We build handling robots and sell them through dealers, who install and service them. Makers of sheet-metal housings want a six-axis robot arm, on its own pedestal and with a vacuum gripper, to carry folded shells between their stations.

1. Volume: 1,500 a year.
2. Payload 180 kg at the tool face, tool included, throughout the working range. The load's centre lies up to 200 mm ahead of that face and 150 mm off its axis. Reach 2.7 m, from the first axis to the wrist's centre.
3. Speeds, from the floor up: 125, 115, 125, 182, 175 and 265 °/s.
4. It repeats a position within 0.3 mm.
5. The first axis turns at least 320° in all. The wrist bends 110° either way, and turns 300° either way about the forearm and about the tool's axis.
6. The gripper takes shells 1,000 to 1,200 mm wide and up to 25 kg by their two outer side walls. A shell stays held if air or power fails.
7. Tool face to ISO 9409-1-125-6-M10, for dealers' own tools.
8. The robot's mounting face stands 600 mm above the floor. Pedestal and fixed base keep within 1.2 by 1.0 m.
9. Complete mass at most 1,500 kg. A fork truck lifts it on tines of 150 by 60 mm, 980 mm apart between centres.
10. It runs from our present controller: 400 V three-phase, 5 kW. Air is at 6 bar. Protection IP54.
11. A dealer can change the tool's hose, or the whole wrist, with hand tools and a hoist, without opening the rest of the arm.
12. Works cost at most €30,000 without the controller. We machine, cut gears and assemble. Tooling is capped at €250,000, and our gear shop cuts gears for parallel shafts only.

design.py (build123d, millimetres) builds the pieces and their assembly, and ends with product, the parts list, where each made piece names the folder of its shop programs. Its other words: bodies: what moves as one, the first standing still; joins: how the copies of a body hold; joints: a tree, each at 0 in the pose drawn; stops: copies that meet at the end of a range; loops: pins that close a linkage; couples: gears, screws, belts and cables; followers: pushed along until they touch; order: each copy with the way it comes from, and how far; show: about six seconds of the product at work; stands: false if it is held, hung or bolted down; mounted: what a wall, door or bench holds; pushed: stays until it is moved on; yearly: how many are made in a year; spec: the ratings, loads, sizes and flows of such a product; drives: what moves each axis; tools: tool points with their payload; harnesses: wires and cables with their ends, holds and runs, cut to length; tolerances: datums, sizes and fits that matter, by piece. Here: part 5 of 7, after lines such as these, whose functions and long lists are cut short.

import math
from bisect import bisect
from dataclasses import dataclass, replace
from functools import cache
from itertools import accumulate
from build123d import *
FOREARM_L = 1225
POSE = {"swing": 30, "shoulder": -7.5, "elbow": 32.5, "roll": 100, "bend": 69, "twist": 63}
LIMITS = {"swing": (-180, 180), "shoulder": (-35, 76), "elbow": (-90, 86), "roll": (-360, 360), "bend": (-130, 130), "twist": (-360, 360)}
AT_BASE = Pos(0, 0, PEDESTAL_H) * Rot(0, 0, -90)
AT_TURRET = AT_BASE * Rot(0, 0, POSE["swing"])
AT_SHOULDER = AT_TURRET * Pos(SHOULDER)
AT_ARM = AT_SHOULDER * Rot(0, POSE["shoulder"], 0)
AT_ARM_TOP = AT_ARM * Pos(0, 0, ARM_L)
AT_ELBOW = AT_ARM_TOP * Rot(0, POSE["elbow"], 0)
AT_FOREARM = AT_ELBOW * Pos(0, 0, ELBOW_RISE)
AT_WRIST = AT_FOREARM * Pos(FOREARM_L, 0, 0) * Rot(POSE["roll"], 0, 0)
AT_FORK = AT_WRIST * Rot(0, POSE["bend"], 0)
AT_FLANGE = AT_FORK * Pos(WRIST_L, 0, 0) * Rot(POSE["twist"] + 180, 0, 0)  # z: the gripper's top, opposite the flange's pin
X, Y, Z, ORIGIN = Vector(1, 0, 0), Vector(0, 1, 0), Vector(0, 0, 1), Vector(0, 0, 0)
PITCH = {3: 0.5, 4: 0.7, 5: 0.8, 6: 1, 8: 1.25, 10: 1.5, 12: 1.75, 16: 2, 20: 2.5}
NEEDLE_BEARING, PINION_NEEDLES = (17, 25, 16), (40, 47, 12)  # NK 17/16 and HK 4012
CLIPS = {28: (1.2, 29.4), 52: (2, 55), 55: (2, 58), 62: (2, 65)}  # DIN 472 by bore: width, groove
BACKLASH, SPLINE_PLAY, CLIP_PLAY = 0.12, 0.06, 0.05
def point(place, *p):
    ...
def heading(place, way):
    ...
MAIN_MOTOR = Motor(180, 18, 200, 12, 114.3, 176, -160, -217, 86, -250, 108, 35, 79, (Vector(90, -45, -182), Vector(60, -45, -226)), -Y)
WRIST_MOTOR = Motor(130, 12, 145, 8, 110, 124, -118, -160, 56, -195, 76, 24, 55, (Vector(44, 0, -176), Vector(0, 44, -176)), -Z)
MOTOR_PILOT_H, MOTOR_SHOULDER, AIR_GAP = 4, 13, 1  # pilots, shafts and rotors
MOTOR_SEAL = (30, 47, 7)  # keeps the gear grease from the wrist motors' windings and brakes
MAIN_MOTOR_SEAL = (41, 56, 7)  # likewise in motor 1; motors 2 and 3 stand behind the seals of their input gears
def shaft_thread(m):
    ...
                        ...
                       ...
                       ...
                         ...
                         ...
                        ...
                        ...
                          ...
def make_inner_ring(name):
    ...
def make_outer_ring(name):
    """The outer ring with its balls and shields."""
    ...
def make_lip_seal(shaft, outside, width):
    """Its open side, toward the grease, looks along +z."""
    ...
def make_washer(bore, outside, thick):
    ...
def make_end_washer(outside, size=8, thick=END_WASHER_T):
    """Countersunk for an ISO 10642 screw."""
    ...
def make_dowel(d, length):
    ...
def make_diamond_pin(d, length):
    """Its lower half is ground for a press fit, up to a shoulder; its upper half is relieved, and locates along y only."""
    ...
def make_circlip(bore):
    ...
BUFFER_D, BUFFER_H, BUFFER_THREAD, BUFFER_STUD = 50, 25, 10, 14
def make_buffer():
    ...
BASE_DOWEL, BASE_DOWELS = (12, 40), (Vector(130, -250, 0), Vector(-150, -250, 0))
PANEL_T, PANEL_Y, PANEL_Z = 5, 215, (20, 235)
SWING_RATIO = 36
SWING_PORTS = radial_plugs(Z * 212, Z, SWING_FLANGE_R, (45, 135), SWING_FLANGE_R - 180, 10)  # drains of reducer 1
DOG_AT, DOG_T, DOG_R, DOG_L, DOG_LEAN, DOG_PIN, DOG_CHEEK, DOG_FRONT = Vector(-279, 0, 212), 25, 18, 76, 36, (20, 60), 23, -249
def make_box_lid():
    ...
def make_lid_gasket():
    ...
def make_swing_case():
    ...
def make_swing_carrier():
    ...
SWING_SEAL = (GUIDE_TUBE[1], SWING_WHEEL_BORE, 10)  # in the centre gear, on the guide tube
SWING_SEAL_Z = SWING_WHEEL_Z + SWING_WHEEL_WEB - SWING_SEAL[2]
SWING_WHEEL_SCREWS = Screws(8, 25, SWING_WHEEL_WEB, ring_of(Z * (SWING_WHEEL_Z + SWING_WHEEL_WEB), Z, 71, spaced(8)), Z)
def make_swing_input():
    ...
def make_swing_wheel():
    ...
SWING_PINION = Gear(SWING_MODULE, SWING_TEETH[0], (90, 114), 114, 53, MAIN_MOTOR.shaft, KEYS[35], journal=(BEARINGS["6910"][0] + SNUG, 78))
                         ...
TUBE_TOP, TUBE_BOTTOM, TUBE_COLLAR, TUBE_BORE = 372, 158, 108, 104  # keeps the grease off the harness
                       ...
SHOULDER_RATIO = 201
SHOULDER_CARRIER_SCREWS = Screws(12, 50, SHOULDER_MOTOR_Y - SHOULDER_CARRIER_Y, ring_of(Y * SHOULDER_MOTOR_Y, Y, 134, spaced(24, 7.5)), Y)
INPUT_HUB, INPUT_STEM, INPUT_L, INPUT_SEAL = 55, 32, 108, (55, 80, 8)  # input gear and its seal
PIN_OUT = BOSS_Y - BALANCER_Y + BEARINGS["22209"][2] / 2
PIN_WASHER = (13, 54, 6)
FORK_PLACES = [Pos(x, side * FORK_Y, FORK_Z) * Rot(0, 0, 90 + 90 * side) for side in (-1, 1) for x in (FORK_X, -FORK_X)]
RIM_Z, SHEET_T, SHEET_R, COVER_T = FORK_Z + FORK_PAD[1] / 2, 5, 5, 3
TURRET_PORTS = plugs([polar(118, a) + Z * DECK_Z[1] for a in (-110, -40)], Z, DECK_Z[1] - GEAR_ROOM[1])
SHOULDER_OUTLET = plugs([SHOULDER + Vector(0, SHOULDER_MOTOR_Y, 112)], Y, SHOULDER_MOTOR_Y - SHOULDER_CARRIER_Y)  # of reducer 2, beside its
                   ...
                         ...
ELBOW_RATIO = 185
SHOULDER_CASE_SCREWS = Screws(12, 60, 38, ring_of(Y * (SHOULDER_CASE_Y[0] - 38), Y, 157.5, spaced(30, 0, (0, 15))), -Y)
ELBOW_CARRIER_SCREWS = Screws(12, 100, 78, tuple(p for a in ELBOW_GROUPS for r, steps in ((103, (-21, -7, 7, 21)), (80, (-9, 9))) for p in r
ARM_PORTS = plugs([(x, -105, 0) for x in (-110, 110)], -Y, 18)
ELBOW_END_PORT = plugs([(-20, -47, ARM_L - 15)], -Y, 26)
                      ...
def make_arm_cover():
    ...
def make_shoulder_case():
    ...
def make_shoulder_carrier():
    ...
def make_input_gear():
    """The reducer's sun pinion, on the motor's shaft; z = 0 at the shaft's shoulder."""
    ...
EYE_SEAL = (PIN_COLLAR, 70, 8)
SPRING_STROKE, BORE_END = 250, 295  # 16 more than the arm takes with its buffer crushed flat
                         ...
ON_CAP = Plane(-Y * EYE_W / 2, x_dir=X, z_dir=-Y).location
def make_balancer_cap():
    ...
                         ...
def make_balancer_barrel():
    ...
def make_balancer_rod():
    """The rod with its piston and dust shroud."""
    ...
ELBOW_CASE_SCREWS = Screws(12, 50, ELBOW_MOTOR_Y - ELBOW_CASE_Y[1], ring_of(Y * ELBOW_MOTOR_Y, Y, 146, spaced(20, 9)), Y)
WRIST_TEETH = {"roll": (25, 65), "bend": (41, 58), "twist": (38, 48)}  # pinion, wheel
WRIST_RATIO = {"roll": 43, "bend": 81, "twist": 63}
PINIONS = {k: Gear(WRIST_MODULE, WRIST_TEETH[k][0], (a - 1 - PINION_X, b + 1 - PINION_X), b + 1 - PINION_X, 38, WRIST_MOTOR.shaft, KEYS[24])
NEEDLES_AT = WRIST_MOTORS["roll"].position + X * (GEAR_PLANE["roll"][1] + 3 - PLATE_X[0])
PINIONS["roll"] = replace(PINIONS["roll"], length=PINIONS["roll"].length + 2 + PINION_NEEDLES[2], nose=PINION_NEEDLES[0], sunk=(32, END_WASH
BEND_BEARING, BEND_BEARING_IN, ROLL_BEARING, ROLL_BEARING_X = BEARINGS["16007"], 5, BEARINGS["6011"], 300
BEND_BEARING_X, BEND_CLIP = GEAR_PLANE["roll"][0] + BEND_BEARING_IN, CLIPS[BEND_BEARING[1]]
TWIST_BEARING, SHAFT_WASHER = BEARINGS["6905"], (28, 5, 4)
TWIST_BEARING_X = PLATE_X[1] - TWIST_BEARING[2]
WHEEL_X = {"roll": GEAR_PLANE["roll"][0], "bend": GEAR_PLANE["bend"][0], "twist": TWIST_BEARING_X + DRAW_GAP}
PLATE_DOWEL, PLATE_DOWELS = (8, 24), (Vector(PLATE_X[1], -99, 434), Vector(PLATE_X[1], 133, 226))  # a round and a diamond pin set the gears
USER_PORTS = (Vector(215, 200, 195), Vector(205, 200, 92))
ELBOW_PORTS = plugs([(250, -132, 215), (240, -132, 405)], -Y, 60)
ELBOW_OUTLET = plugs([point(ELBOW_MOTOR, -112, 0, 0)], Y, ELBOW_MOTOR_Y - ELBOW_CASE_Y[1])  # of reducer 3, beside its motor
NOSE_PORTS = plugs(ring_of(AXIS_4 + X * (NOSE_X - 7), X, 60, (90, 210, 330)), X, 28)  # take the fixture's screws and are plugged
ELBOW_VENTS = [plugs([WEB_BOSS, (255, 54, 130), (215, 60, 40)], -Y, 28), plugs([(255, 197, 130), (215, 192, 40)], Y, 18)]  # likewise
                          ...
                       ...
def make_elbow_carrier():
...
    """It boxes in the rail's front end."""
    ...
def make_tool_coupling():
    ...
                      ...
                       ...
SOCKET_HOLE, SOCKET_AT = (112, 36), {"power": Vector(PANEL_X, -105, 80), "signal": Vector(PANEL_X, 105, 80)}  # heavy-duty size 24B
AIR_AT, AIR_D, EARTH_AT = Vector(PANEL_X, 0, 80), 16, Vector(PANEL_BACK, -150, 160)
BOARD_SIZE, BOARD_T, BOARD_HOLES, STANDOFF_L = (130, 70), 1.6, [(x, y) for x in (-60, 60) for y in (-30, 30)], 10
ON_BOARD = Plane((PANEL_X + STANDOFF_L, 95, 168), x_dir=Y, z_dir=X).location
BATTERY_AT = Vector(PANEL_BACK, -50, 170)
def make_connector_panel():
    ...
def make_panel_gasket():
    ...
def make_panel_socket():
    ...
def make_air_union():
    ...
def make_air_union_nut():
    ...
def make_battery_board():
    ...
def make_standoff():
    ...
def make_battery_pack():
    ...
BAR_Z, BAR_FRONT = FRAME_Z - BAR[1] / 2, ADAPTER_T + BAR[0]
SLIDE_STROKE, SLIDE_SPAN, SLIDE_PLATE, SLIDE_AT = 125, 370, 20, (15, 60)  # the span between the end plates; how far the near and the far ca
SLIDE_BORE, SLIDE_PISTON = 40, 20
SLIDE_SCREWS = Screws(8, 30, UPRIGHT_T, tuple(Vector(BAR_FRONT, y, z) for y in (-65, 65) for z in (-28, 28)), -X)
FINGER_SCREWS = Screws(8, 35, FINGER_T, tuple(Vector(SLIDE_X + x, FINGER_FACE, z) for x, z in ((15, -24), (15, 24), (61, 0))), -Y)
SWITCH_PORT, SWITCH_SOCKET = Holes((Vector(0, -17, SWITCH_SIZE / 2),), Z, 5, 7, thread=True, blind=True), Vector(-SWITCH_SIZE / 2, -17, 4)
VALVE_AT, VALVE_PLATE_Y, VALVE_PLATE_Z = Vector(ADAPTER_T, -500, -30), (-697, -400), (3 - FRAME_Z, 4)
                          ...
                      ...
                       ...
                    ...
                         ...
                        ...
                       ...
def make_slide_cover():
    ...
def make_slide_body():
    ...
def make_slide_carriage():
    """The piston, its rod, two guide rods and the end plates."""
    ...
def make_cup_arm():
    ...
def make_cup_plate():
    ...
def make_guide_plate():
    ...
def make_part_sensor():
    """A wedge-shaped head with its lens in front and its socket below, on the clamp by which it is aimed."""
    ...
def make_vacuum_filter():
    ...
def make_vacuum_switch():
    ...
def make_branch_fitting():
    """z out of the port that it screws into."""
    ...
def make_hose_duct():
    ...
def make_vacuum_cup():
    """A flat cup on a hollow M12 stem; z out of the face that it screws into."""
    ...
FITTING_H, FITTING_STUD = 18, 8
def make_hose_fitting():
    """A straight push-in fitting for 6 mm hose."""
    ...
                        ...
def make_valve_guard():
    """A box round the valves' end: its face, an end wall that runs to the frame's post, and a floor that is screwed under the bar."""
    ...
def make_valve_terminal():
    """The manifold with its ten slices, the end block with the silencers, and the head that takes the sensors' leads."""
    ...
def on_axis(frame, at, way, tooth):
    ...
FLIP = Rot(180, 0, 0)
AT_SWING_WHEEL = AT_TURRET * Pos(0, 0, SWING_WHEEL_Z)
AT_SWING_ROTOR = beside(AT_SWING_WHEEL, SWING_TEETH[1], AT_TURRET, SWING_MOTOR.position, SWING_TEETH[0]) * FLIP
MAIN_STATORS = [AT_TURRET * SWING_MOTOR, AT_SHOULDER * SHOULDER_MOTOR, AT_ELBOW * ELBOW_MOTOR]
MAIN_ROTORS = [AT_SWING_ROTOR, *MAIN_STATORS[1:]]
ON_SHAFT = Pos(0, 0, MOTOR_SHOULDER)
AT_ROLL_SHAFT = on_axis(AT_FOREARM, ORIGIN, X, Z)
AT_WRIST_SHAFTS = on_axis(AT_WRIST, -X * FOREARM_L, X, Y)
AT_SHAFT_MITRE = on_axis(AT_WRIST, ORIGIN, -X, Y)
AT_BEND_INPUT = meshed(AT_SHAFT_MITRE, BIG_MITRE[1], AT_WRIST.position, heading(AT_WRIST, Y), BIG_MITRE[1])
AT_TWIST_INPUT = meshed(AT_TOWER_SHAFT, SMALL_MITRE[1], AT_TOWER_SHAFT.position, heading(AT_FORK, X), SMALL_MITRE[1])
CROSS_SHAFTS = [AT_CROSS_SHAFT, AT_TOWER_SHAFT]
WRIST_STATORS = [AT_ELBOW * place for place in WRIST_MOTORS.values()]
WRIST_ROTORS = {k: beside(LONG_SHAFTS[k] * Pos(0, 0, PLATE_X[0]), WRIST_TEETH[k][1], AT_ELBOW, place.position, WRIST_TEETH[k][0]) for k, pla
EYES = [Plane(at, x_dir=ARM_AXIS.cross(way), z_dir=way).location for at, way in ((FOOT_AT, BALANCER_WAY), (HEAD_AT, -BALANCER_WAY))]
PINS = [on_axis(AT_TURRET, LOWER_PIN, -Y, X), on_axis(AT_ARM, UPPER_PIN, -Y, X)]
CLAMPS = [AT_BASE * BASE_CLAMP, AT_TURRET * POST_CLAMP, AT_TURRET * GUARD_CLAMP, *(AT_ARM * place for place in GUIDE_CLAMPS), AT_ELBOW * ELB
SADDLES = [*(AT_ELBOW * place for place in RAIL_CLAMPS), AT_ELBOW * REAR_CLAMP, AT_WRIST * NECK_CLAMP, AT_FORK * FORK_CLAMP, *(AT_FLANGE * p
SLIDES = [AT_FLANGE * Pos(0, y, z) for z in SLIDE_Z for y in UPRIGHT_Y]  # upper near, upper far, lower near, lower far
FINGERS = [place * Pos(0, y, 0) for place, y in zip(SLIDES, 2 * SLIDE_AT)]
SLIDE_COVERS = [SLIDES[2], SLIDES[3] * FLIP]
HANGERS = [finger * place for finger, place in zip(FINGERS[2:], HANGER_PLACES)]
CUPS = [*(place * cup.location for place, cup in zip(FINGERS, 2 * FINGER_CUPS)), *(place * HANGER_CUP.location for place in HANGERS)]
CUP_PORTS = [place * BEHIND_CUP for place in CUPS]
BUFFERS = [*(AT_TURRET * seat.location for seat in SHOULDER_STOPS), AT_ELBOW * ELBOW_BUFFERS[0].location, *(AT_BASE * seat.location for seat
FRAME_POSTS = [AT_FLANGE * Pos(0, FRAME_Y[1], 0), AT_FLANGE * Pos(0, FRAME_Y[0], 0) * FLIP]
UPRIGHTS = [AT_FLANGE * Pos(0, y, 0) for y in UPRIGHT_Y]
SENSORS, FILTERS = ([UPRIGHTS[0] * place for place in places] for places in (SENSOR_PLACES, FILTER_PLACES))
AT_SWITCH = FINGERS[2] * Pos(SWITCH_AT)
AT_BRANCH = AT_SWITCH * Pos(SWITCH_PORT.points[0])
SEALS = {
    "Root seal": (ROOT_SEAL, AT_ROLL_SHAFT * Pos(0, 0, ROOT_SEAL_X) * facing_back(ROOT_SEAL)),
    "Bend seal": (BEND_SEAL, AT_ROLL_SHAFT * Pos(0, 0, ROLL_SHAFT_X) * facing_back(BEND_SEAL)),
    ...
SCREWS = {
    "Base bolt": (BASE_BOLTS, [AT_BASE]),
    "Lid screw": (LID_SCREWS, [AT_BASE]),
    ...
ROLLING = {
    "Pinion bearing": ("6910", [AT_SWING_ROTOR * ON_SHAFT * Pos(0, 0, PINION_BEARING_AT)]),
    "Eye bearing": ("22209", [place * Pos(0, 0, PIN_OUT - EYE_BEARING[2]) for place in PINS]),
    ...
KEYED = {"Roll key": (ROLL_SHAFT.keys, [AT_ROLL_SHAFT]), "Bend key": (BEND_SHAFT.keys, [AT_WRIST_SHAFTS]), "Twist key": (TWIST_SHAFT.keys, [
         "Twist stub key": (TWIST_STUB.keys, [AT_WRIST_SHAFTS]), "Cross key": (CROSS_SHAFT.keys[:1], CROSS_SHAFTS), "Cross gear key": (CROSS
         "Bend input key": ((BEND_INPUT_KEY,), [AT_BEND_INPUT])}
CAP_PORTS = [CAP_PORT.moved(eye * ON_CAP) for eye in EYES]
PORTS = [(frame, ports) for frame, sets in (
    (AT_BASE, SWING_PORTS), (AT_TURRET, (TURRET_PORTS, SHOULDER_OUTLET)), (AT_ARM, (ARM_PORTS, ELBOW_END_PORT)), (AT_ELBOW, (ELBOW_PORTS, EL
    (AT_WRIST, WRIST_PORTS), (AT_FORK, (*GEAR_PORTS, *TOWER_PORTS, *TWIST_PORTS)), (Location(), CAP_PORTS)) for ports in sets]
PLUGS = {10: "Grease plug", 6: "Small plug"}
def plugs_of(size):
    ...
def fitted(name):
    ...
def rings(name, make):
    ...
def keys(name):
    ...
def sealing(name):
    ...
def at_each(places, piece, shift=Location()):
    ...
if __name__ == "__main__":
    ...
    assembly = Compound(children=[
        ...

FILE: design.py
        AT_BASE * make_lid_gasket(),  # Lid gasket-1
        AT_BASE * make_panel_gasket(),  # Panel gasket-1
        AT_BASE * make_box_lid(),  # Box lid-1
        AT_BASE * make_floor_cover(),  # Floor cover-1
        AT_BASE * make_floor_gasket(),  # Floor gasket-1
        on_axis(AT_BASE, FLOOR_VENT.points[0], -Z, X) * make_vent(),  # Vent-1
        AT_BASE * make_connector_panel(),  # Connector panel-1
        *at_each([AT_BASE * Pos(at) for at in SOCKET_AT.values()], make_panel_socket()),  # Panel socket
        AT_BASE * Pos(AIR_AT) * make_air_union(),  # Air union-1
        AT_BASE * Pos(AIR_AT) * make_air_union_nut(),  # Air union nut-1
        AT_BASE * ON_BOARD * make_battery_board(),  # Battery board-1
        *at_each([AT_BASE * ON_BOARD * Pos(x, y, -STANDOFF_L) for x, y in BOARD_HOLES], make_standoff()),  # Standoff
        AT_BASE * Pos(BATTERY_AT) * make_battery_pack(),  # Battery pack-1
        AT_BASE * make_swing_case(),  # Swing reducer case-1
        AT_TURRET * make_swing_carrier(),  # Swing reducer carrier-1
        AT_TURRET * make_swing_input(),  # Swing reducer input-1
        AT_SWING_WHEEL * make_swing_wheel(),  # Swing wheel-1
        AT_TURRET * Pos(0, 0, SWING_SEAL_Z) * make_lip_seal(*SWING_SEAL),  # Swing seal-1
        AT_SWING_ROTOR * ON_SHAFT * make_swing_pinion(),  # Swing pinion-1
        AT_SWING_ROTOR * ON_SHAFT * Pos(0, 0, SWING_PINION.length) * make_end_washer(45),  # Swing pinion washer-1
        AT_TURRET * make_guide_tube(),  # Guide tube-1
        AT_TURRET * make_cable_boot(),  # Cable boot-1
        AT_TURRET * make_turret(),  # Turret-1
        *at_each([AT_TURRET * place for place in FORK_PLACES], make_fork_bracket()),  # Fork bracket
        AT_TURRET * make_harness_post(),  # Harness post-1
        AT_TURRET * make_cable_guard(),  # Cable guard-1
        *at_each(BUFFERS, make_buffer()),  # Stop buffer
        *at_each(MAIN_STATORS, make_main_stator()),  # Main motor stator
        *at_each(MAIN_ROTORS, make_main_rotor()),  # Main motor rotor
        *at_each(MAIN_STATORS, make_main_brake()),  # Main motor brake
        *at_each(MAIN_STATORS, make_main_encoder()),  # Main motor encoder
        MAIN_STATORS[0] * Pos(0, 0, MOTOR_PILOT_H - MAIN_MOTOR_SEAL[2]) * make_lip_seal(*MAIN_MOTOR_SEAL),  # Swing motor seal-1
        *at_each(MAIN_STATORS[1:], make_lip_seal(*INPUT_SEAL), Pos(0, 0, MOTOR_SHOULDER + 3)),  # Input seal
        AT_ARM * make_shoulder_case(),  # Shoulder reducer case-1
        AT_SHOULDER * make_shoulder_carrier(),  # Shoulder reducer carrier-1
        MAIN_ROTORS[1] * ON_SHAFT * make_input_gear(),  # Shoulder reducer input-1
        AT_ARM * make_lower_arm(),  # Lower arm-1
        AT_ARM * make_arm_cover(),  # Arm cover-1
        AT_ARM * make_harness_guide(),  # Harness guide-1
        *at_each(PINS, make_balancer_pin()),  # Balancer pin
        *at_each(PINS, make_washer(*PIN_WASHER), Pos(0, 0, PIN_OUT)),  # Pin washer
        *at_each(PINS, make_lip_seal(*EYE_SEAL), Pos(0, 0, 5)),  # Eye seal
        *at_each(EYES, make_balancer_eye()),  # Balancer eye
        *at_each(EYES, make_balancer_cap(), ON_CAP),  # Balancer cap
        EYES[0] * make_balancer_barrel(),  # Gas spring barrel-1
        EYES[1] * make_balancer_rod(),  # Gas spring rod-1
        AT_ELBOW * make_elbow_case(),  # Elbow reducer case-1
        AT_ARM_TOP * make_elbow_carrier(),  # Elbow reducer carrier-1
        MAIN_ROTORS[2] * ON_SHAFT * make_input_gear(),  # Elbow reducer input-1
        AT_ELBOW * make_elbow_housing(),  # Elbow housing-1
        *at_each([on_axis(AT_ELBOW, at, Y, X) for at in USER_PORTS], make_blanking_cap()),  # Blanking cap
        AT_ELBOW * make_motor_plate(),  # Motor plate-1
        on_axis(AT_ELBOW, PLATE_DOWELS[0] - X * PLATE_DOWEL[1] / 2, X, Y) * make_dowel(*PLATE_DOWEL),  # Plate dowel-1
        on_axis(AT_ELBOW, PLATE_DOWELS[1] + X * PLATE_DOWEL[1] / 2, -X, PLATE_DOWELS[0] - PLATE_DOWELS[1]) * make_diamond_pin(*PLATE_DOWEL),  # Diamond pin-1
        AT_ELBOW * make_bearing_retainer(),  # Bearing retainer-1
        on_axis(AT_ELBOW, NEEDLES_AT, X, Y) * make_needle_bearing(*PINION_NEEDLES),  # Pinion needles-1
        AT_ELBOW * make_elbow_bracket(),  # Elbow bracket-1
        *at_each(WRIST_STATORS, make_wrist_stator()),  # Wrist motor stator
        *at_each(WRIST_ROTORS.values(), make_wrist_rotor()),  # Wrist motor rotor
        *at_each(WRIST_STATORS, make_wrist_brake()),  # Wrist motor brake
        *at_each(WRIST_STATORS, make_wrist_encoder()),  # Wrist motor encoder
        *at_each(WRIST_STATORS, make_lip_seal(*MOTOR_SEAL), Pos(0, 0, MOTOR_PILOT_H - MOTOR_SEAL[2])),  # Wrist motor seal
        WRIST_ROTORS["roll"] * ON_SHAFT * make_roll_pinion(),  # Roll pinion-1

        WRIST_ROTORS["bend"] * ON_SHAFT * make_bend_pinion(),  # Bend pinion-1
        WRIST_ROTORS["twist"] * ON_SHAFT * make_twist_pinion(),  # Twist pinion-1
        *at_each([WRIST_ROTORS[k] * ON_SHAFT * Pos(0, 0, gear.keyed[1]) for k, gear in PINIONS.items()], make_end_washer(30)),  # Pinion washer
        AT_ROLL_SHAFT * Pos(0, 0, WHEEL_X["roll"]) * make_roll_wheel(),  # Roll wheel-1
        AT_WRIST_SHAFTS * Pos(0, 0, WHEEL_X["bend"]) * make_bend_wheel(),  # Bend wheel-1
        AT_WRIST_SHAFTS * Pos(0, 0, WHEEL_X["twist"]) * make_twist_wheel(),  # Twist wheel-1
        AT_ROLL_SHAFT * make_roll_shaft(),  # Roll shaft-1
        AT_WRIST_SHAFTS * make_bend_shaft(),  # Bend shaft-1
        AT_WRIST_SHAFTS * make_twist_shaft(),  # Twist shaft-1
        AT_ROLL_SHAFT * Pos(0, 0, BEND_BEARING_X - BEND_CLIP[0] - CLIP_PLAY) * make_circlip(BEND_BEARING[1]),  # Bend circlip-1
        AT_WRIST_SHAFTS * Pos(0, 0, TWIST_BEARING_X) * FLIP * make_end_washer(*SHAFT_WASHER),  # Twist shaft washer-1
        sealing("Root seal"),  # Root seal-1
        sealing("Bend seal"),  # Bend seal-1
        sealing("Twist seal"),  # Twist seal-1
        sealing("Neck seal"),  # Neck seal-1
        sealing("Stub seal"),  # Stub seal-1
        sealing("Fork seal"),  # Fork seal-1
        AT_FOREARM * make_forearm(),  # Forearm-1
        AT_ELBOW * make_rear_stay(),  # Rear stay-1
        AT_ELBOW * make_front_stay(),  # Front stay-1
        AT_ELBOW * make_hose_rail(),  # Hose rail-1
        AT_ELBOW * make_rail_hood(),  # Rail hood-1
        AT_ELBOW * make_tool_coupling(),  # Tool coupling-1
        AT_FOREARM * make_roll_case(),  # Roll reducer case-1
        AT_WRIST * make_roll_carrier(),  # Roll reducer carrier-1
        AT_ROLL_SHAFT * make_roll_input(),  # Roll reducer input-1
        AT_WRIST * make_wrist_base(),  # Wrist base-1
        on_axis(AT_WRIST, X * HEAD_CAP_X, X, Y) * make_head_cap(),  # Head cap-1
        AT_WRIST_SHAFTS * make_bend_stub(),  # Bend stub-1
        AT_WRIST_SHAFTS * make_twist_stub(),  # Twist stub-1
        AT_WRIST_SHAFTS * Pos(0, 0, NEEDLE_X) * make_needle_bearing(*NEEDLE_BEARING),  # Needle bearing-1
        AT_WRIST_SHAFTS * Pos(0, 0, STUB_BEARING_X - CLIPS[STUB_CLIP][0] - CLIP_PLAY) * make_circlip(STUB_CLIP),  # Stub circlip-1
        AT_WRIST_SHAFTS * Pos(0, 0, FOREARM_L + NECK_BEARINGS[0] + NECK_BEARING[2]) * make_inner_spacer(),  # Inner spacer-1
        AT_WRIST_SHAFTS * Pos(0, 0, FOREARM_L + NECK_BEARINGS[0] + NECK_BEARING[2]) * make_outer_spacer(),  # Outer spacer-1
        AT_WRIST_SHAFTS * Pos(0, 0, FOREARM_L + GEAR_SPACER_X) * make_gear_spacer(),  # Gear spacer-1
        *at_each([AT_SHAFT_MITRE, *CROSS_SHAFTS], make_washer(*GEAR_SHIM), Pos(0, 0, SMALL_MITRE[4])),  # Gear shim
        *at_each([AT_SHAFT_MITRE, AT_BEND_INPUT], make_washer(*BEND_SHIM), Pos(0, 0, BIG_MITRE[4])),  # Bend shim
        AT_WRIST_SHAFTS * Pos(0, 0, FOREARM_L + NECK_BEARINGS[0] - NECK_SHIM[2]) * make_washer(*NECK_SHIM),  # Neck shim-1
        AT_WRIST_SHAFTS * Pos(0, 0, FOREARM_L + NECK_CLIP_X) * make_circlip(NECK_BEARING[1]),  # Neck ring-1
        *at_each([AT_SHAFT_MITRE, AT_BEND_INPUT], make_bend_mitre()),  # Bend mitre gear
        *at_each([AT_SHAFT_MITRE, *CROSS_SHAFTS, AT_TWIST_INPUT], make_twist_mitre()),  # Twist mitre gear
        *at_each(CROSS_SHAFTS, make_cross_shaft()),  # Cross shaft
        *at_each(CROSS_SHAFTS, make_cross_gear(), Pos(0, 0, CROSS_GEAR_AT)),  # Cross gear
        *at_each(CROSS_SHAFTS, make_end_washer(*SHAFT_WASHER), Pos(0, 0, CROSS_GEAR_AT + CROSS_GEAR.length)),  # Cross gear washer
        *at_each(CROSS_SHAFTS, make_cross_spacer(), Pos(0, 0, CROSS_BEARINGS[0] + CROSS_BEARING[2])),  # Cross spacer
        *at_each(CROSS_SHAFTS, make_circlip(CROSS_BEARING[1]), Pos(0, 0, CROSS_BEARINGS[1] + CROSS_BEARING[2] + CLIP_PLAY)),  # Circlip
        AT_WRIST * make_bend_case(),  # Bend reducer case-1
        AT_FORK * make_bend_carrier(),  # Bend reducer carrier-1
        AT_BEND_INPUT * make_bend_input(),  # Bend reducer input-1
        AT_FORK * make_wrist_fork(),  # Wrist fork-1
        AT_FORK * make_cap_cover(),  # Cap cover-1
        AT_FORK * make_gear_case(),  # Gear case-1
        AT_FORK * make_gear_cover(),  # Gear cover-1
        AT_FORK * make_twist_case(),  # Twist reducer case-1
        AT_FLANGE * ON_FLANGE * make_twist_carrier(),  # Twist reducer carrier-1
        AT_TWIST_INPUT * make_twist_input(),  # Twist reducer input-1
        AT_FLANGE * ON_FLANGE * make_tool_flange(),  # Tool flange-1
        AT_FLANGE * ON_FLANGE * Pos(TOOL_PIN.points[0] - Z * 10) * make_dowel(TOOL_PIN.d, 24),  # Tool pin-1
        AT_FLANGE * make_adapter_plate(),  # Adapter plate-1
        *at_each([AT_FLANGE * Pos(0, 0, side * BAR_Z) for side in (1, -1)], make_frame_bar()),  # Frame bar
        *at_each(FRAME_POSTS, make_frame_post()),  # Frame post
        *at_each(UPRIGHTS, make_upright()),  # Upright
        *at_each(SLIDES, make_slide_body()),  # Slide body
        *at_each(FINGERS, make_slide_carriage()),  # Slide carriage
        *at_each(SLIDE_COVERS, make_slide_cover()),  # Slide cover
        *at_each(FINGERS, make_cup_arm()),  # Cup arm
        *at_each(FINGERS[::2], make_short_bridge()),  # Short bridge
        *at_each(FINGERS[1::2], make_long_bridge()),  # Long bridge
        *at_each(FINGERS[::2], make_guide_plate()),  # Guide plate
        *at_each(FINGERS[1::2], make_cup_plate()),  # Cup plate
        *at_each(SENSORS, make_part_sensor()),  # Part sensor
        *at_each(FILTERS, make_vacuum_filter()),  # Vacuum filter
        AT_SWITCH * make_vacuum_switch(),  # Vacuum switch-1
        AT_BRANCH * make_branch_fitting(),  # Branch fitting-1
        *at_each(HANGERS, make_cup_hanger()),  # Cup hanger
        *at_each(CUPS, make_vacuum_cup()),  # Vacuum cup
        AT_FLANGE * make_hose_duct(),  # Hose duct-1
        *at_each(CUP_PORTS, make_hose_fitting()),  # Hose fitting
        AT_FLANGE * make_valve_plate(),  # Valve plate-1
        AT_FLANGE * make_valve_guard(),  # Valve guard-1
        AT_FLANGE * Pos(VALVE_AT - X * SHEET_T) * make_valve_terminal(),  # Valve terminal-1
        CLAMPS[0] * make_bundle_clamp(),  # Bundle clamp-1
        CLAMPS[1] * make_axis_clamp(),  # Axis clamp-1
        *at_each(CLAMPS[2:], make_twin_clamp()),  # Twin clamp
        *at_each(SADDLES, make_conduit_clamp()),  # Conduit clamp
        *plugs_of(10),  # Grease plug
        *plugs_of(6),  # Small plug
        *rings("Pinion bearing", make_inner_ring),  # Pinion bearing inner ring
        *rings("Pinion bearing", make_outer_ring),  # Pinion bearing outer ring
        *rings("Eye bearing", make_inner_ring),  # Eye bearing inner ring
        *rings("Eye bearing", make_outer_ring),  # Eye bearing outer ring
        *rings("Roll shaft bearing", make_inner_ring),  # Roll shaft bearing inner ring
        *rings("Roll shaft bearing", make_outer_ring),  # Roll shaft bearing outer ring
        *rings("Bend shaft bearing", make_inner_ring),  # Bend shaft bearing inner ring
        *rings("Bend shaft bearing", make_outer_ring),  # Bend shaft bearing outer ring
        *rings("Neck bearing", make_inner_ring),  # Neck bearing inner ring
        *rings("Neck bearing", make_outer_ring),  # Neck bearing outer ring
        *rings("Twist wheel bearing", make_inner_ring),  # Twist wheel bearing inner ring
        *rings("Twist wheel bearing", make_outer_ring),  # Twist wheel bearing outer ring
        *rings("Stub bearing", make_inner_ring),  # Stub bearing inner ring
        *rings("Stub bearing", make_outer_ring),  # Stub bearing outer ring
        *rings("Cross shaft bearing", make_inner_ring),  # Cross shaft bearing inner ring
        *rings("Cross shaft bearing", make_outer_ring),  # Cross shaft bearing outer ring
        *rings("Fork bearing", make_inner_ring),  # Fork bearing inner ring
        *rings("Fork bearing", make_outer_ring),  # Fork bearing outer ring
        *keys("Roll key"),  # Roll key
        *keys("Bend key"),  # Bend key
        *keys("Twist key"),  # Twist key
        *keys("Bend stub key"),  # Bend stub key
        *keys("Twist stub key"),  # Twist stub key
        *keys("Cross key"),  # Cross key
        *keys("Cross gear key"),  # Cross gear key
        *keys("Bend input key"),  # Bend input key
        *fitted("Base bolt"),  # Base bolt
        *fitted("Lid screw"),  # Lid screw
        *fitted("Panel screw"),  # Panel screw
        *fitted("Floor screw"),  # Floor screw
        *fitted("Socket screw"),  # Socket screw
        *fitted("Board screw"),  # Board screw
        *fitted("Battery screw"),  # Battery screw
        *fitted("Earth screw"),  # Earth screw
        *fitted("Base earth screw"),  # Base earth screw
        *fitted("Swing case screw"),  # Swing case screw
        *fitted("Swing carrier screw"),  # Swing carrier screw
        *fitted("Swing wheel screw"),  # Swing wheel screw
        *fitted("Swing pinion screw"),  # Swing pinion screw
        *fitted("Input gear screw"),  # Input gear screw
        *fitted("Main motor screw"),  # Main motor screw
        *fitted("Fork bolt"),  # Fork bolt
        *fitted("Guard screw"),  # Guard screw
        *fitted("Post screw"),  # Post screw
        *fitted("Shoulder carrier screw"),  # Shoulder carrier screw
        *fitted("Shoulder case screw"),  # Shoulder case screw
        *fitted("Arm cover screw"),  # Arm cover screw
        *fitted("Guide screw"),  # Guide screw
        *fitted("Pin screw"),  # Pin screw
        *fitted("Eye screw"),  # Eye screw
        *fitted("Eye cap screw"),  # Eye cap screw
        *fitted("Clamp screw"),  # Clamp screw
        *fitted("Elbow carrier screw"),  # Elbow carrier screw
        *fitted("Elbow case screw"),  # Elbow case screw
        *fitted("Plate screw"),  # Plate screw
        *fitted("Retainer screw"),  # Retainer screw
        *fitted("Twist shaft screw"),  # Twist shaft screw
        *fitted("Wrist motor screw"),  # Wrist motor screw
        *fitted("Roll pinion screw"),  # Roll pinion screw
        *fitted("Bend pinion screw"),  # Bend pinion screw
        *fitted("Twist pinion screw"),  # Twist pinion screw
        *fitted("Bracket screw"),  # Bracket screw
        *fitted("Cheek screw"),  # Cheek screw
        *fitted("Rear stay screw"),  # Rear stay screw
        *fitted("Front stay screw"),  # Front stay screw
        *fitted("Coupling screw"),  # Coupling screw
        *fitted("Conduit clamp screw"),  # Conduit clamp screw
        *fitted("Forearm screw"),  # Forearm screw
        *fitted("Roll case screw"),  # Roll case screw
        *fitted("Wrist screw"),  # Wrist screw
        *fitted("Bend case screw"),  # Bend case screw
        *fitted("Bend carrier screw"),  # Bend carrier screw
        *fitted("Cap cover screw"),  # Cap cover screw
        *fitted("Gear case screw"),  # Gear case screw
        *fitted("Cross gear screw"),  # Cross gear screw
        *fitted("Gear cover screw"),  # Gear cover screw
        *fitted("Twist case screw"),  # Twist case screw
        *fitted("Flange screw"),  # Flange screw
        *fitted("Tool screw"),  # Tool screw
        *fitted("Adapter screw"),  # Adapter screw
        *fitted("Frame post screw"),  # Frame post screw
        *fitted("Upright screw"),  # Upright screw
        *fitted("Slide screw"),  # Slide screw
        *fitted("Slide cover screw"),  # Slide cover screw
        *fitted("Cup arm screw"),  # Cup arm screw
        *fitted("Bridge screw"),  # Bridge screw
        *fitted("Sensor screw"),  # Sensor screw
        *fitted("Switch screw"),  # Switch screw
        *fitted("Hanger screw"),  # Hanger screw
        *fitted("Duct screw"),  # Duct screw
        *fitted("Valve plate screw"),  # Valve plate screw
        *fitted("Valve guard screw"),  # Valve guard screw
        *fitted("Valve screw"),  # Valve screw
    ])


# ================================================================ product
def copies(name, *numbers):
    return [f"{name}-{n}" for n in numbers]


def screws(name, *frames):
    """The copies of a set of screws: all, or those in the frames with these indices."""
    count, places = len(SCREWS[name][0].points), frames or range(len(SCREWS[name][1]))
    return copies(name, *(k * count + n + 1 for k in places for n in range(count)))


def inner(name, *numbers): return copies(name + " inner ring", *numbers)
def outer(name, *numbers): return copies(name + " outer ring", *numbers)
def bearing(name, number): return inner(name, number) + outer(name, number)
def motor(kind, number): return [f"{kind} motor {part}-{number}" for part in ("stator", "brake", "encoder")]
def reducer(axis, *parts): return [f"{axis} reducer {part}-1" for part in parts]


def plugged(*sets):
    """The copies of the plugs in these sets of ports."""
    homes = {size: [ports for _, ports in PORTS if ports.d == size for _ in ports.points] for size in PLUGS}
    return [f"{name}-{n}" for size, name in PLUGS.items() for n, home in enumerate(homes[size], 1) if home in sets]


def at(frame, *p): return [round(v, 3) for v in point(frame, *p)]
def way(frame, direction): return [round(v, 6) for v in heading(frame, Vector(direction))]


def put(names, frame, direction, travel=60):
    return {"put": [names] if isinstance(names, str) else names, "from": way(frame, direction), "travel": travel}


def lead(name, frame, *moves):
    """A piece that comes in by several straight moves, listed from its place outward."""
    return {"put": [name], "path": [way(frame, move) for move in moves]}


def drive_in(name, *frames, deep=0, singly=False):
    """The steps for a set of screws. deep: how far their seats lie below the outside; singly: they stand round something."""
    fasteners, places = SCREWS[name]
    return [put(names, places[k], fasteners.way, fasteners.length + deep + 2) for k in frames or range(len(places)) for names in (screws(name, k) if singly else [screws(name, k)])]


def plug_in(frame, *sets):
    return [put(plugged(ports), frame, ports.way, 15) for ports in sets]


def group(name, steps, frame, direction, travel):
    return [{"group": name, "steps": steps}, put("@" + name, frame, direction, travel)]


def first(*names): return {"put": list(names)}


def made(material, finish, *names):
    return {name: {"folder": name.lower().replace(" ", "_"), "material": material, "finish": finish} for name in names}


def bought(name, finish, grams=None, *tapped, **more):
    return {"bought": name, "finish": finish, **({"grams": grams} if grams else {}), **({"threads": [t for holes in tapped for t in holes.threads()]} if tapped else {}), **more}


def stud(d, length):
    return [{"male": True, "d": d, "pitch": PITCH[d], "from": [0, 0, 0], "to": [0, 0, -length]}]


BLUE, BLACK, STEEL, PALE, ALUMINIUM = "#0a3fd2 paint", "black paint", "steel", "#c9cdd8 paint", "aluminium"
# Both motors are wound for 4000 rpm on 400 V: 1.65 and 1.37 N m/A. They give their rated torque without end at 1500 rpm, and for the seconds of a move up to full speed
MAIN_NAME = "AC servo motor 5.5 kW 400 V, 35 N m at 21 A rated, 88 N m at 53 A peak, 4000 rpm at most, with 24 V brake 45 N m and absolute encoder"
WRIST_NAME = "AC servo motor 1.8 kW 400 V, 11.5 N m at 8.4 A rated, 29 N m at 21 A peak, 4000 rpm at most, with 24 V brake 13 N m and absolute encoder"
REDUCER_TORQUE = {"swing": 3900, "shoulder": 5800, "elbow": 4900, "roll": 1000, "bend": 1100, "twist": 620}
REDUCER_TILT = {"swing": 20000, "shoulder": 11000, "elbow": 7000, "roll": 4500, "bend": 2000, "twist": 1100}
REDUCER_RATIO = {"swing": SWING_RATIO, "shoulder": SHOULDER_RATIO, "elbow": ELBOW_RATIO, **WRIST_RATIO}
REDUCERS = {axis.title(): f"{'hollow ' * (axis in ('swing', 'roll'))}cycloidal reducer, {torque} N m, ratio {REDUCER_RATIO[axis]}, with seals and main bearings for {REDUCER_TILT[axis]} N m of tilt"
            for axis, torque in REDUCER_TORQUE.items()}
GAS_SPRING = f"nitrogen gas spring, 20 kN, stroke {SPRING_STROKE}, with charging valve"  # 5.6 kN m at the shoulder's forward limit; the buffers stop the arm after 213 of stroke
SLIDE_NAME = f"guided pneumatic cylinder slide, bore {SLIDE_BORE}, stroke {SLIDE_STROKE}, with end cushions, a spring-applied rod lock of 750 N and a position sensor"
BEARING_NAMES = {"22209": "spherical roller bearing 22209", "6902": "BEARING 6902", "6205": "BEARING 6205", "6913": "ball bearing 6913-2RS", "16007": "ball bearing 16007 C3"}
PAINTED_IN = ("Swing case", "Shoulder carrier", "Shoulder case", "Elbow carrier", "Elbow case", "Eye", "Eye cap", "Arm cover", "Forearm", "Roll case", "Wrist", "Bend case", "Cap cover", "Gear case", "Gear cover", "Twist case", "Plate")

pieces = {
    **made("mild steel S235", PALE, "Pedestal foot", "Pedestal leg", "Pedestal side rail", "Pedestal cross rail", "Pedestal gusset", "Pedestal top"),
    **made("ductile iron", BLUE, "Base", "Turret", "Lower arm", "Elbow housing", "Wrist base", "Wrist fork", "Balancer eye"),
    **made("ductile iron", "#9a7c3c paint", "Fork bracket"),
    **made("aluminium A356", BLUE, "Forearm", "Motor plate", "Gear case"),
    **made("mild steel S235", BLUE, "Box lid", "Floor cover", "Connector panel", "Arm cover", "Cap cover", "Gear cover"),
    **made("mild steel S235", BLACK, "Harness post", "Cable guard", "Harness guide", "Elbow bracket"),
    **made("mild steel S235", "white paint", "Hose rail", "Rail hood", "Rear stay", "Front stay", "Valve plate", "Valve guard"),
    **made("case-hardening steel 16MnCr5", STEEL, "Swing wheel", "Swing pinion", "Roll pinion", "Bend pinion", "Twist pinion", "Roll wheel", "Bend wheel", "Twist wheel", "Cross gear", "Twist stub"),
    **made("alloy steel 42CrMo4", STEEL, "Roll shaft", "Bend shaft", "Twist shaft", "Bend stub", "Cross shaft", "Balancer pin"),
    **made("steel C45", STEEL, "Guide tube"),
    **made("structural steel S355", STEEL, "Inner spacer", "Outer spacer", "Gear spacer", "Cross spacer"),
    **made("structural steel S355", BLUE, "Swing dog"),
    **made("rubber NBR", "black rubber", "Lid gasket", "Panel gasket", "Floor gasket"),
    **made("mild steel S235", STEEL, "Bearing retainer"),
    **made("aluminium 6061-T6", BLUE, "Balancer cap"),
    **made("steel C45", "brass", "Tool flange"),
    **made("aluminium 6061-T6", ALUMINIUM, "Adapter plate", "Frame bar", "Frame post", "Upright", "Slide cover", "Cup arm", "Short bridge", "Long bridge", "Guide plate", "Cup plate", "Cup hanger"),
    **made("FR4", "green", "Battery board"),
    "Main motor stator": bought(MAIN_NAME, BLACK, 14000), "Main motor rotor": bought(MAIN_NAME, STEEL, 7000, shaft_thread(MAIN_MOTOR)),
    "Main motor brake": bought(MAIN_NAME, BLACK, 4000), "Main motor encoder": bought(MAIN_NAME, "black plastic", 400),
    "Wrist motor stator": bought(WRIST_NAME, BLACK, 5800), "Wrist motor rotor": bought(WRIST_NAME, STEEL, 2600, shaft_thread(WRIST_MOTOR)),
    "Wrist motor brake": bought(WRIST_NAME, BLACK, 1700), "Wrist motor encoder": bought(WRIST_NAME, "black plastic", 200),
    "Swing reducer case": bought(REDUCERS["Swing"], BLUE, 32000, *SWING_PORTS), "Swing reducer carrier": bought(REDUCERS["Swing"], STEEL, 54000),
    "Swing reducer input": bought(REDUCERS["Swing"], STEEL, 4500, SWING_WHEEL_SCREWS.tapped()),
    "Shoulder reducer case": bought(REDUCERS["Shoulder"], BLUE, 19000, SHOULDER_CASE_SCREWS.tapped()),
    "Shoulder reducer carrier": bought(REDUCERS["Shoulder"], STEEL, 38000, SHOULDER_CARRIER_SCREWS.tapped()), "Shoulder reducer input": bought(REDUCERS["Shoulder"], STEEL, 900),
    "Elbow reducer case": bought(REDUCERS["Elbow"], BLUE, 17000, ELBOW_CASE_SCREWS.tapped()),
    "Elbow reducer carrier": bought(REDUCERS["Elbow"], STEEL, 28000, ELBOW_CARRIER_SCREWS.tapped()), "Elbow reducer input": bought(REDUCERS["Elbow"], STEEL, 900),
    "Roll reducer case": bought(REDUCERS["Roll"], BLUE, 5400, *ROLL_PORTS), "Roll reducer carrier": bought(REDUCERS["Roll"], BLUE, 10500, ROLL_CARRIER_THREADS), "Roll reducer input": bought(REDUCERS["Roll"], STEEL, 1100),
    "Bend reducer case": bought(REDUCERS["Bend"], BLUE, 4600, BEND_CASE_THREADS), "Bend reducer carrier": bought(REDUCERS["Bend"], STEEL, 6500, BEND_CARRIER_SCREWS.tapped()),
    "Bend reducer input": bought(REDUCERS["Bend"], STEEL, 650),
    "Twist reducer case": bought(REDUCERS["Twist"], BLUE, 2900, *TWIST_PORTS), "Twist reducer carrier": bought(REDUCERS["Twist"], STEEL, 3200, FLANGE_SCREWS.tapped()), "Twist reducer input": bought(REDUCERS["Twist"], STEEL, 200),
    "Gas spring barrel": bought(GAS_SPRING, BLUE, 10500), "Gas spring rod": bought(GAS_SPRING, BLUE, 6500),
    "Bend mitre gear": bought("hardened mitre bevel gear, module 2.5, 28 teeth, keyed bore 35 P7", STEEL, 290, material="case-hardening steel 16MnCr5"),
    "Twist mitre gear": bought("hardened mitre bevel gear, module 2, 22 teeth, keyed bore 15", STEEL, 90, material="case-hardening steel 16MnCr5"),
    "Swing seal": bought("radial shaft seal 100x120x10", "black rubber", 55, material="rubber FKM"), "Swing motor seal": bought("radial shaft seal 41x56x7", "black rubber", 12, material="rubber FKM"),
    "Input seal": bought("radial shaft seal 55x80x8", "black rubber", 25, material="rubber FKM"), "Eye seal": bought("radial shaft seal 55x70x8", "black rubber", 15, material="rubber NBR"),
    "Wrist motor seal": bought("radial shaft seal 30x47x7", "black rubber", 10, material="rubber FKM"), "Head cap": bought("rubber-covered end cap 52x7", BLUE, 15, material="rubber NBR"),
    **{name: bought(f"radial shaft seal {round(d)}x{outside}x{width}", "black rubber", round((outside ** 2 - d ** 2) * width / 1000 + 1), material="rubber FKM") for name, ((d, outside, width), _) in SEALS.items()},
    "Vent": bought("pressure-equalising membrane vent M8, IP67", "nickel", 6, threads=stud(FLOOR_VENT.d, 8)),
    "Cable boot": bought(f"split cable boot {TUBE_COLLAR} to {BUNDLE_D} with two band clamps", "black rubber", 110, material="rubber CR"),
    "Stop buffer": bought(f"urethane buffer {BUFFER_D}x{BUFFER_H} on an M{BUFFER_THREAD} stud", "black rubber", 110, threads=stud(BUFFER_THREAD, BUFFER_STUD)),
    "Swing pinion washer": bought("countersunk shaft end washer 8.4x45x5", STEEL), "Pinion washer": bought("countersunk shaft end washer 8.4x30x5", STEEL), "Pin washer": bought("shaft end washer 13x54x6", STEEL),
    **{name: bought("countersunk shaft end washer 5.3x28x4", STEEL) for name in ("Cross gear washer", "Twist shaft washer")}, "Base washer": {"bought": "ISO7089 M20", "finish": "zinc steel"},
    "Gear shim": bought("shim ring DIN 988 15x21x1", STEEL), "Bend shim": bought("shim ring DIN 988 35x45x1", STEEL), "Neck shim": bought("shim ring DIN 988 45x55x1", STEEL),
    "Needle bearing": bought("needle roller bearing NK 17/16", STEEL, 24), "Pinion needles": bought("drawn cup needle roller bearing HK 4012", STEEL, 30),
    "Neck ring": bought("circlip without lugs for a 55 bore, 2 thick", "blackened steel", material="spring steel", flexible=True), "Diamond pin": bought(f"hardened and ground diamond locating pin {PLATE_DOWEL[0]}x{PLATE_DOWEL[1]} with a shoulder, shank p6", STEEL),
    **{name: bought(f"circlip DIN 472 {bore}x{CLIPS[bore][0]}", "blackened steel", material="spring steel", flexible=True) for name, bore in (("Circlip", CROSS_BEARING[1]), ("Stub circlip", STUB_CLIP), ("Bend circlip", BEND_BEARING[1]))},
    **{name: {"bought": f"ISO4026 M{size}x{size}", "finish": BLUE} for size, name in PLUGS.items()},  # set with sealant
    **{name: {"bought": f"ISO2338 {d}x{length}"} for name, (d, length) in (("Tool pin", (TOOL_PIN.d, 24)), ("Plate dowel", PLATE_DOWEL), ("Base dowel", BASE_DOWEL))},
    "Dog pin": bought(f"hardened dowel pin ISO 8734 {DOG_PIN[0]}x{DOG_PIN[1]}", STEEL), "Standoff": {"bought": f"STANDOFF M3x{STANDOFF_L}"},
    "Blanking cap": bought("ribbed rubber blanking plug for a 34 mm hole", "black rubber", 15, material="rubber NBR"),
    "Bundle clamp": bought(f"split cable clamp {BUNDLE_D} with rubber liner", "zinc steel", 110), "Twin clamp": bought(f"split twin cable clamp {SLEEVE_D} and {CONDUIT_D} with rubber liner", "zinc steel", 190),
    "Axis clamp": bought(f"split cable clamp {BUNDLE_D} with rubber liner, on a stand-off foot", "zinc steel", 170),
    "Conduit clamp": bought(f"split conduit clamp {CONDUIT_D}", "black plastic", 15, material="PA6"),
    "Panel socket": bought("heavy-duty bulkhead connector, size 24B, IP65, 500 V, modular insert with 40 A and 16 A contacts, with coding pins", "grey paint", 320),  # the two are coded unlike, so that each takes only its own cable
    "Air union": bought("bulkhead push-in union for 8 mm hose", "nickel", 50, threads=[{"male": True, "d": AIR_D, "pitch": 1, "from": [0, 0, 0], "to": [12, 0, 0]}]),
    "Air union nut": bought("lock nut M16x1", "nickel", 6, threads=[{"male": False, "d": AIR_D, "pitch": 1, "from": [PANEL_T, 0, 0], "to": [PANEL_T + 6, 0, 0]}]),
    "Battery pack": bought("encoder backup battery pack, lithium 3.6 V 7 Ah, with protection", "black plastic", 80),
    "Vacuum cup": bought("flat vacuum cup 90 on an M12 stem", "#d8b25a plastic", 130, threads=stud(12, 11)),
    "Hose fitting": bought("straight push-in fitting M12 for 6 mm hose", "nickel", 14, threads=stud(12, FITTING_STUD)),
    "Valve terminal": bought("IO-Link valve terminal 24 V: five vacuum ejectors, each with check valve, blow-off and vacuum switch, four 5/3 slide valves, four 3/2 lock valves and seven M8 sensor inputs", "black plastic", 2100),
    "Part sensor": bought("diffuse photoelectric sensor 24 V with an M8 socket, on its swivel foot", "grey plastic", 70),
    "Vacuum filter": bought("in-line vacuum filter with push-in ports for 6 mm hose, on its foot", ALUMINIUM, 80),
    "Vacuum switch": bought("digital vacuum switch 24 V with a display, an M5 port and an M8 socket, on its foot", "grey plastic", 50, SWITCH_PORT),
    "Branch fitting": bought("push-in branch for 6 mm hose, with a long elbow inlet, two outlets and an M5 gauge stud", "brass", 70, threads=stud(SWITCH_PORT.d, 5)),
    "Slide body": bought(SLIDE_NAME, ALUMINIUM, 2300, SLIDE_SCREWS.tapped()), "Slide carriage": bought(SLIDE_NAME, STEEL, 3100, FINGER_SCREWS.tapped(SLIDE_PLATE)),
    "Hose duct": bought("slotted wiring duct 40x25", "black plastic", 130, material="PVC"),

    "Tool coupling": bought("junction block with a 5-pin M12 feed-through and a push-in union for 8 mm hose", "black plastic", 90, COUPLING_SCREWS.tapped()),
    **{f"{name} {ring} ring": {"bought": BEARING_NAMES.get(kind, f"ball bearing {kind}-2RS C3"), "finish": STEEL} for name, (kind, _) in ROLLING.items() for ring in ("inner", "outer")},
    **{name: bought(f"parallel key DIN 6885 A {key[0]}x{key[1]}x{length}", STEEL) for name, (((_, key, _, length), *_), _) in KEYED.items()},
    **{name: {"bought": f"{s.standard} M{s.size}x{s.length}", "finish": BLUE if name[:-6] in PAINTED_IN else "blackened steel" if name == "Base bolt" else "zinc steel"} for name, (s, _) in SCREWS.items()},
}

bodies = {
    "base": ["Base-1"],
    "swing dog": ["Swing dog-1"],
    "turret": ["Turret-1", "Cable boot-1", "Guide tube-1", "Harness post-1", "Cable guard-1", "Swing motor seal-1", "Input seal-1", "Balancer pin-1", "Pin washer-1", *copies("Fork bracket", 1, 2, 3, 4), *copies("Stop buffer", 1, 2), "Axis clamp-1", "Twin clamp-1",
               *plugged(TURRET_PORTS, SHOULDER_OUTLET), *outer("Pinion bearing", 1), *reducer("Swing", "carrier"), *reducer("Shoulder", "carrier"), *motor("Main", 1), *motor("Main", 2), *inner("Eye bearing", 1), *screws("Swing carrier screw"),
               *screws("Main motor screw", 0, 1), *screws("Fork bolt"), *screws("Guard screw"), *screws("Post screw"), *screws("Shoulder carrier screw"), *screws("Pin screw", 0), *screws("Clamp screw", 1, 2)],
    "swing wheel": ["Swing wheel-1", "Swing seal-1", *reducer("Swing", "input"), *screws("Swing wheel screw")],
    "swing rotor": ["Main motor rotor-1", "Swing pinion-1", "Swing pinion washer-1", *inner("Pinion bearing", 1), *screws("Swing pinion screw")],
    "shoulder rotor": ["Main motor rotor-2", *reducer("Shoulder", "input"), *screws("Input gear screw", 0)],
    "lower arm": ["Lower arm-1", "Arm cover-1", "Harness guide-1", "Balancer pin-2", "Pin washer-2", *copies("Twin clamp", 2, 3), *plugged(ARM_PORTS, ELBOW_END_PORT), *reducer("Shoulder", "case"), *reducer("Elbow", "carrier"),
                  *inner("Eye bearing", 2), *screws("Shoulder case screw"), *screws("Arm cover screw"), *screws("Guide screw"), *screws("Pin screw", 1), *screws("Clamp screw", 3, 4), *screws("Elbow carrier screw")],
    **{f"balancer {part}": [f"Gas spring {part}-1", f"Balancer eye-{k + 1}", f"Balancer cap-{k + 1}", f"Eye seal-{k + 1}", *plugged(CAP_PORTS[k]), *outer("Eye bearing", k + 1), *screws("Eye screw", k), *screws("Eye cap screw", k)]
       for k, part in enumerate(("barrel", "rod"))},
    "elbow rotor": ["Main motor rotor-3", *reducer("Elbow", "input"), *screws("Input gear screw", 1)],
    "forearm": ["Elbow housing-1", "Motor plate-1", "Forearm-1", "Elbow bracket-1", "Hose rail-1", "Rear stay-1", "Front stay-1", "Input seal-2", *copies("Stop buffer", 3, 6), "Twin clamp-4", *copies("Conduit clamp", 1, 2, 3), *copies("Blanking cap", 1, 2),
                "Rail hood-1", "Tool coupling-1", "Plate dowel-1", "Diamond pin-1", "Bearing retainer-1", "Pinion needles-1", "Root seal-1", *copies("Wrist motor seal", 1, 2, 3),
                *plugged(ELBOW_PORTS, ELBOW_OUTLET, NOSE_PORTS, *ELBOW_VENTS, *ROLL_PORTS), *reducer("Elbow", "case"), *reducer("Roll", "case"), *motor("Main", 3), *(part for n in (1, 2, 3) for part in motor("Wrist", n)), *outer("Roll shaft bearing", 1),
                *outer("Twist wheel bearing", 1), *screws("Main motor screw", 2), *screws("Clamp screw", 5), *screws("Conduit clamp screw", 0, 1, 2),
                *(s for name in ("Elbow case", "Plate", "Retainer", "Wrist motor", "Bracket", "Cheek", "Rear stay", "Front stay", "Coupling", "Forearm", "Roll case") for s in screws(name + " screw"))],
    **{f"{axis} rotor": [f"Wrist motor rotor-{n}", f"{axis.title()} pinion-1", f"Pinion washer-{n}", *screws(f"{axis.title()} pinion screw")] for n, axis in enumerate(WRIST_TEETH, 1)},
    "roll shaft": ["Roll shaft-1", "Roll wheel-1", "Bend seal-1", "Bend circlip-1", *copies("Roll key", 1, 2), *reducer("Roll", "input"), *inner("Roll shaft bearing", 1), *outer("Bend shaft bearing", 1)],
    "bend shaft": ["Bend shaft-1", "Bend wheel-1", "Bend key-1", "Bend stub-1", "Bend stub key-1", "Bend mitre gear-1", "Inner spacer-1", "Gear spacer-1", "Needle bearing-1", "Stub circlip-1",
                   "Twist seal-1", "Stub seal-1", "Bend shim-1", *inner("Bend shaft bearing", 1), *inner("Neck bearing", 1, 2), *outer("Stub bearing", 1)],
    "twist shaft": ["Twist shaft-1", "Twist wheel-1", "Twist key-1", "Twist stub-1", "Twist stub key-1", "Twist mitre gear-1", "Gear shim-1", "Twist shaft washer-1", "Twist shaft screw-1",
                    *inner("Twist wheel bearing", 1), *inner("Stub bearing", 1)],
    "wrist base": ["Wrist base-1", "Head cap-1", "Outer spacer-1", "Cross spacer-1", "Circlip-1", *plugged(*WRIST_PORTS), *reducer("Roll", "carrier"), *reducer("Bend", "case"), *outer("Neck bearing", 1, 2), *outer("Cross shaft bearing", 1, 2), *inner("Fork bearing", 1),
                   "Neck seal-1", "Neck shim-1", "Neck ring-1", "Conduit clamp-4", *screws("Conduit clamp screw", 3), *screws("Wrist screw"), *screws("Bend case screw")],
    "bend input": ["Bend mitre gear-2", "Bend shim-2", "Bend input key-1", *reducer("Bend", "input")],
    **{name: [f"Cross shaft-{n}", f"Cross gear-{n}", f"Twist mitre gear-{n + 1}", f"Gear shim-{n + 1}", f"Cross gear washer-{n}", f"Cross gear screw-{n}", f"Cross key-{n}", f"Cross gear key-{n}",
              *inner("Cross shaft bearing", 2 * n - 1, 2 * n)] for n, name in enumerate(("cross shaft", "tower shaft"), 1)},
    "wrist fork": ["Wrist fork-1", "Cap cover-1", "Gear case-1", "Gear cover-1", "Fork seal-1", "Cross spacer-2", "Circlip-2", *plugged(*GEAR_PORTS, *TOWER_PORTS, *TWIST_PORTS), *reducer("Bend", "carrier"), *reducer("Twist", "case"), *outer("Cross shaft bearing", 3, 4), *outer("Fork bearing", 1),
                   "Conduit clamp-5", *screws("Conduit clamp screw", 4), *(s for name in ("Bend carrier", "Cap cover", "Gear case", "Gear cover", "Twist case") for s in screws(name + " screw"))],
    "twist input": ["Twist mitre gear-4", *reducer("Twist", "input")],
    "flange": ["Tool flange-1", "Tool pin-1", "Adapter plate-1", "Valve plate-1", "Valve guard-1", "Valve terminal-1", "Hose duct-1", *reducer("Twist", "carrier"), *(c for name in ("Frame bar", "Frame post", "Upright", "Slide cover") for c in copies(name, 1, 2)),
               *copies("Slide body", 1, 2, 3, 4), *copies("Part sensor", 1, 2), *copies("Vacuum filter", 1, 2), *copies("Conduit clamp", 6, 7, 8), *screws("Conduit clamp screw", 5, 6, 7),
               *(s for name in ("Flange", "Tool", "Adapter", "Frame post", "Upright", "Slide", "Slide cover", "Sensor", "Duct", "Valve plate", "Valve guard", "Valve") for s in screws(name + " screw"))],
    **{f"cup arm {n}": [*(f"{name}-{n}" for name in ("Slide carriage", "Cup arm", "Vacuum cup", "Hose fitting")), *screws("Cup arm screw", n - 1), *screws("Bridge screw", 2 * n - 2, 2 * n - 1),
                        *(f"{name}-{(n + 1) // 2}" for name in (("Short bridge", "Guide plate") if n % 2 else ("Long bridge", "Cup plate"))),
                        *([f"Cup hanger-{n - 2}", f"Vacuum cup-{n + 2}", f"Hose fitting-{n + 2}", *screws("Hanger screw", n - 3)] if n > 2 else []),
                        *(["Vacuum switch-1", "Branch fitting-1", *screws("Switch screw")] if n == 3 else [])] for n in (1, 2, 3, 4)},
}

PRESSED = [
    ("Guide tube-1", "Turret-1"), ("Swing seal-1", "Swing wheel-1"), ("Input seal-1", "Turret-1"), ("Input seal-2", "Elbow housing-1"), ("Tool pin-1", "Tool flange-1"), ("Dog pin-1", "Base-1"), ("Head cap-1", "Wrist base-1"),
    *((c, "Connector panel-1") for c in copies("Standoff", 1, 2, 3, 4)), *((c, "Elbow housing-1") for c in (*copies("Blanking cap", 1, 2), "Plate dowel-1", "Diamond pin-1", "Pinion needles-1")), *((c, "Pedestal top-1") for c in copies("Base dowel", 1, 2)),
    ("Swing motor seal-1", "Main motor stator-1"), *((f"Wrist motor seal-{n}", f"Wrist motor stator-{n}") for n in (1, 2, 3)), (*inner("Pinion bearing", 1), "Swing pinion-1"), (*outer("Pinion bearing", 1), "Turret-1"),
    *(pair for n in (1, 2) for pair in ((f"Eye seal-{n}", f"Balancer eye-{n}"), (*outer("Eye bearing", n), f"Balancer eye-{n}"), (*inner("Eye bearing", n), f"Balancer pin-{n}"))),
    (*outer("Roll shaft bearing", 1), "Elbow housing-1"), (*inner("Roll shaft bearing", 1), "Roll shaft-1"), (*inner("Bend shaft bearing", 1), "Bend shaft-1"),
    *((c, "Bend stub-1") for c in ("Needle bearing-1", "Bend stub key-1", "Bend mitre gear-1", *inner("Neck bearing", 1, 2), *outer("Stub bearing", 1))),
    *((c, "Twist stub-1") for c in ("Twist stub key-1", "Twist mitre gear-1", *inner("Stub bearing", 1))),
    *((c, "Wrist base-1") for c in outer("Cross shaft bearing", 1, 2) + inner("Fork bearing", 1)),
    (*inner("Twist wheel bearing", 1), "Twist wheel-1"), *((c, "Gear case-1") for c in outer("Cross shaft bearing", 3, 4) + outer("Fork bearing", 1)),
    *((f"{seal}-1", f"{seat}-1") for seal, seat in zip(SEALS, ("Forearm", "Roll shaft", "Bend shaft", "Wrist base", "Bend stub", "Gear case"))),
    *((f"{axis} {part}-1", f"{axis} shaft-1") for axis in ("Roll", "Bend", "Twist") for part in ("wheel", "key")), ("Roll key-2", "Roll shaft-1"),
    *((c, f"Cross shaft-{n}") for n in (1, 2) for c in (f"Twist mitre gear-{n + 1}", f"Cross gear-{n}", f"Cross key-{n}", f"Cross gear key-{n}", *inner("Cross shaft bearing", 2 * n - 1, 2 * n))),
    ("Bend mitre gear-2", "Bend reducer input-1"), ("Bend input key-1", "Bend reducer input-1"), ("Twist mitre gear-4", "Twist reducer input-1"),
]
# The top is welded to legs and rails all round, and each gusset to its leg and its rail
LEG_RAILS = {n: (f"Pedestal cross rail-{(n + 1) // 2}", f"Pedestal side rail-{2 - n % 2}") for n in (1, 2, 3, 4)}
WELDED = [*((f"Pedestal leg-{n}", other) for n, rails in LEG_RAILS.items() for other in (f"Pedestal foot-{n}", "Pedestal top-1", *rails, *copies("Pedestal gusset", 2 * n - 1, 2 * n))),
          *(pair for n, rails in LEG_RAILS.items() for pair in zip(copies("Pedestal gusset", 2 * n - 1, 2 * n), rails)),
          *((rail, "Pedestal top-1") for rail in LEG_RAILS[1] + LEG_RAILS[4]), ("Rail hood-1", "Hose rail-1")]


def hinge(name, on, moves, frame, axis, where=ORIGIN):
    travel = {"range": [limit - POSE[name] for limit in LIMITS[name]]} if name in LIMITS else {}
    return {"name": name, "type": "hinge", "on": on, "moves": moves, "at": at(frame, where), "axis": way(frame, axis), **travel}


def spur(follows, drive, gears, teeth):
    return {"follows": follows, "drive": drive, "ratio": -teeth[1] / teeth[0], "between": gears}


def unit(follows, axis, ratio, output="carrier"):
    return {"follows": follows, "drive": axis, "ratio": ratio, "between": reducer(axis.title(), "input", output), "unit": True}


def servo(axis, kind, number, ratio, speed, **more):
    """Motor torque through the ratio at an efficiency of 0.85, or what the reducer bears if that is less. The motors reach 4000 rpm."""
    rated, peak = (min(round(torque * ratio * 0.85, -1), times * REDUCER_TORQUE[axis]) for torque, times in zip((35, 88) if kind == "Main" else (11.5, 29), (1, 2.5)))
    return {"joint": axis, "by": [f"{kind} motor stator-{number}", f"{kind} motor rotor-{number}"], "rated": rated, "peak": peak, "speed": speed, "brake": True, **more}
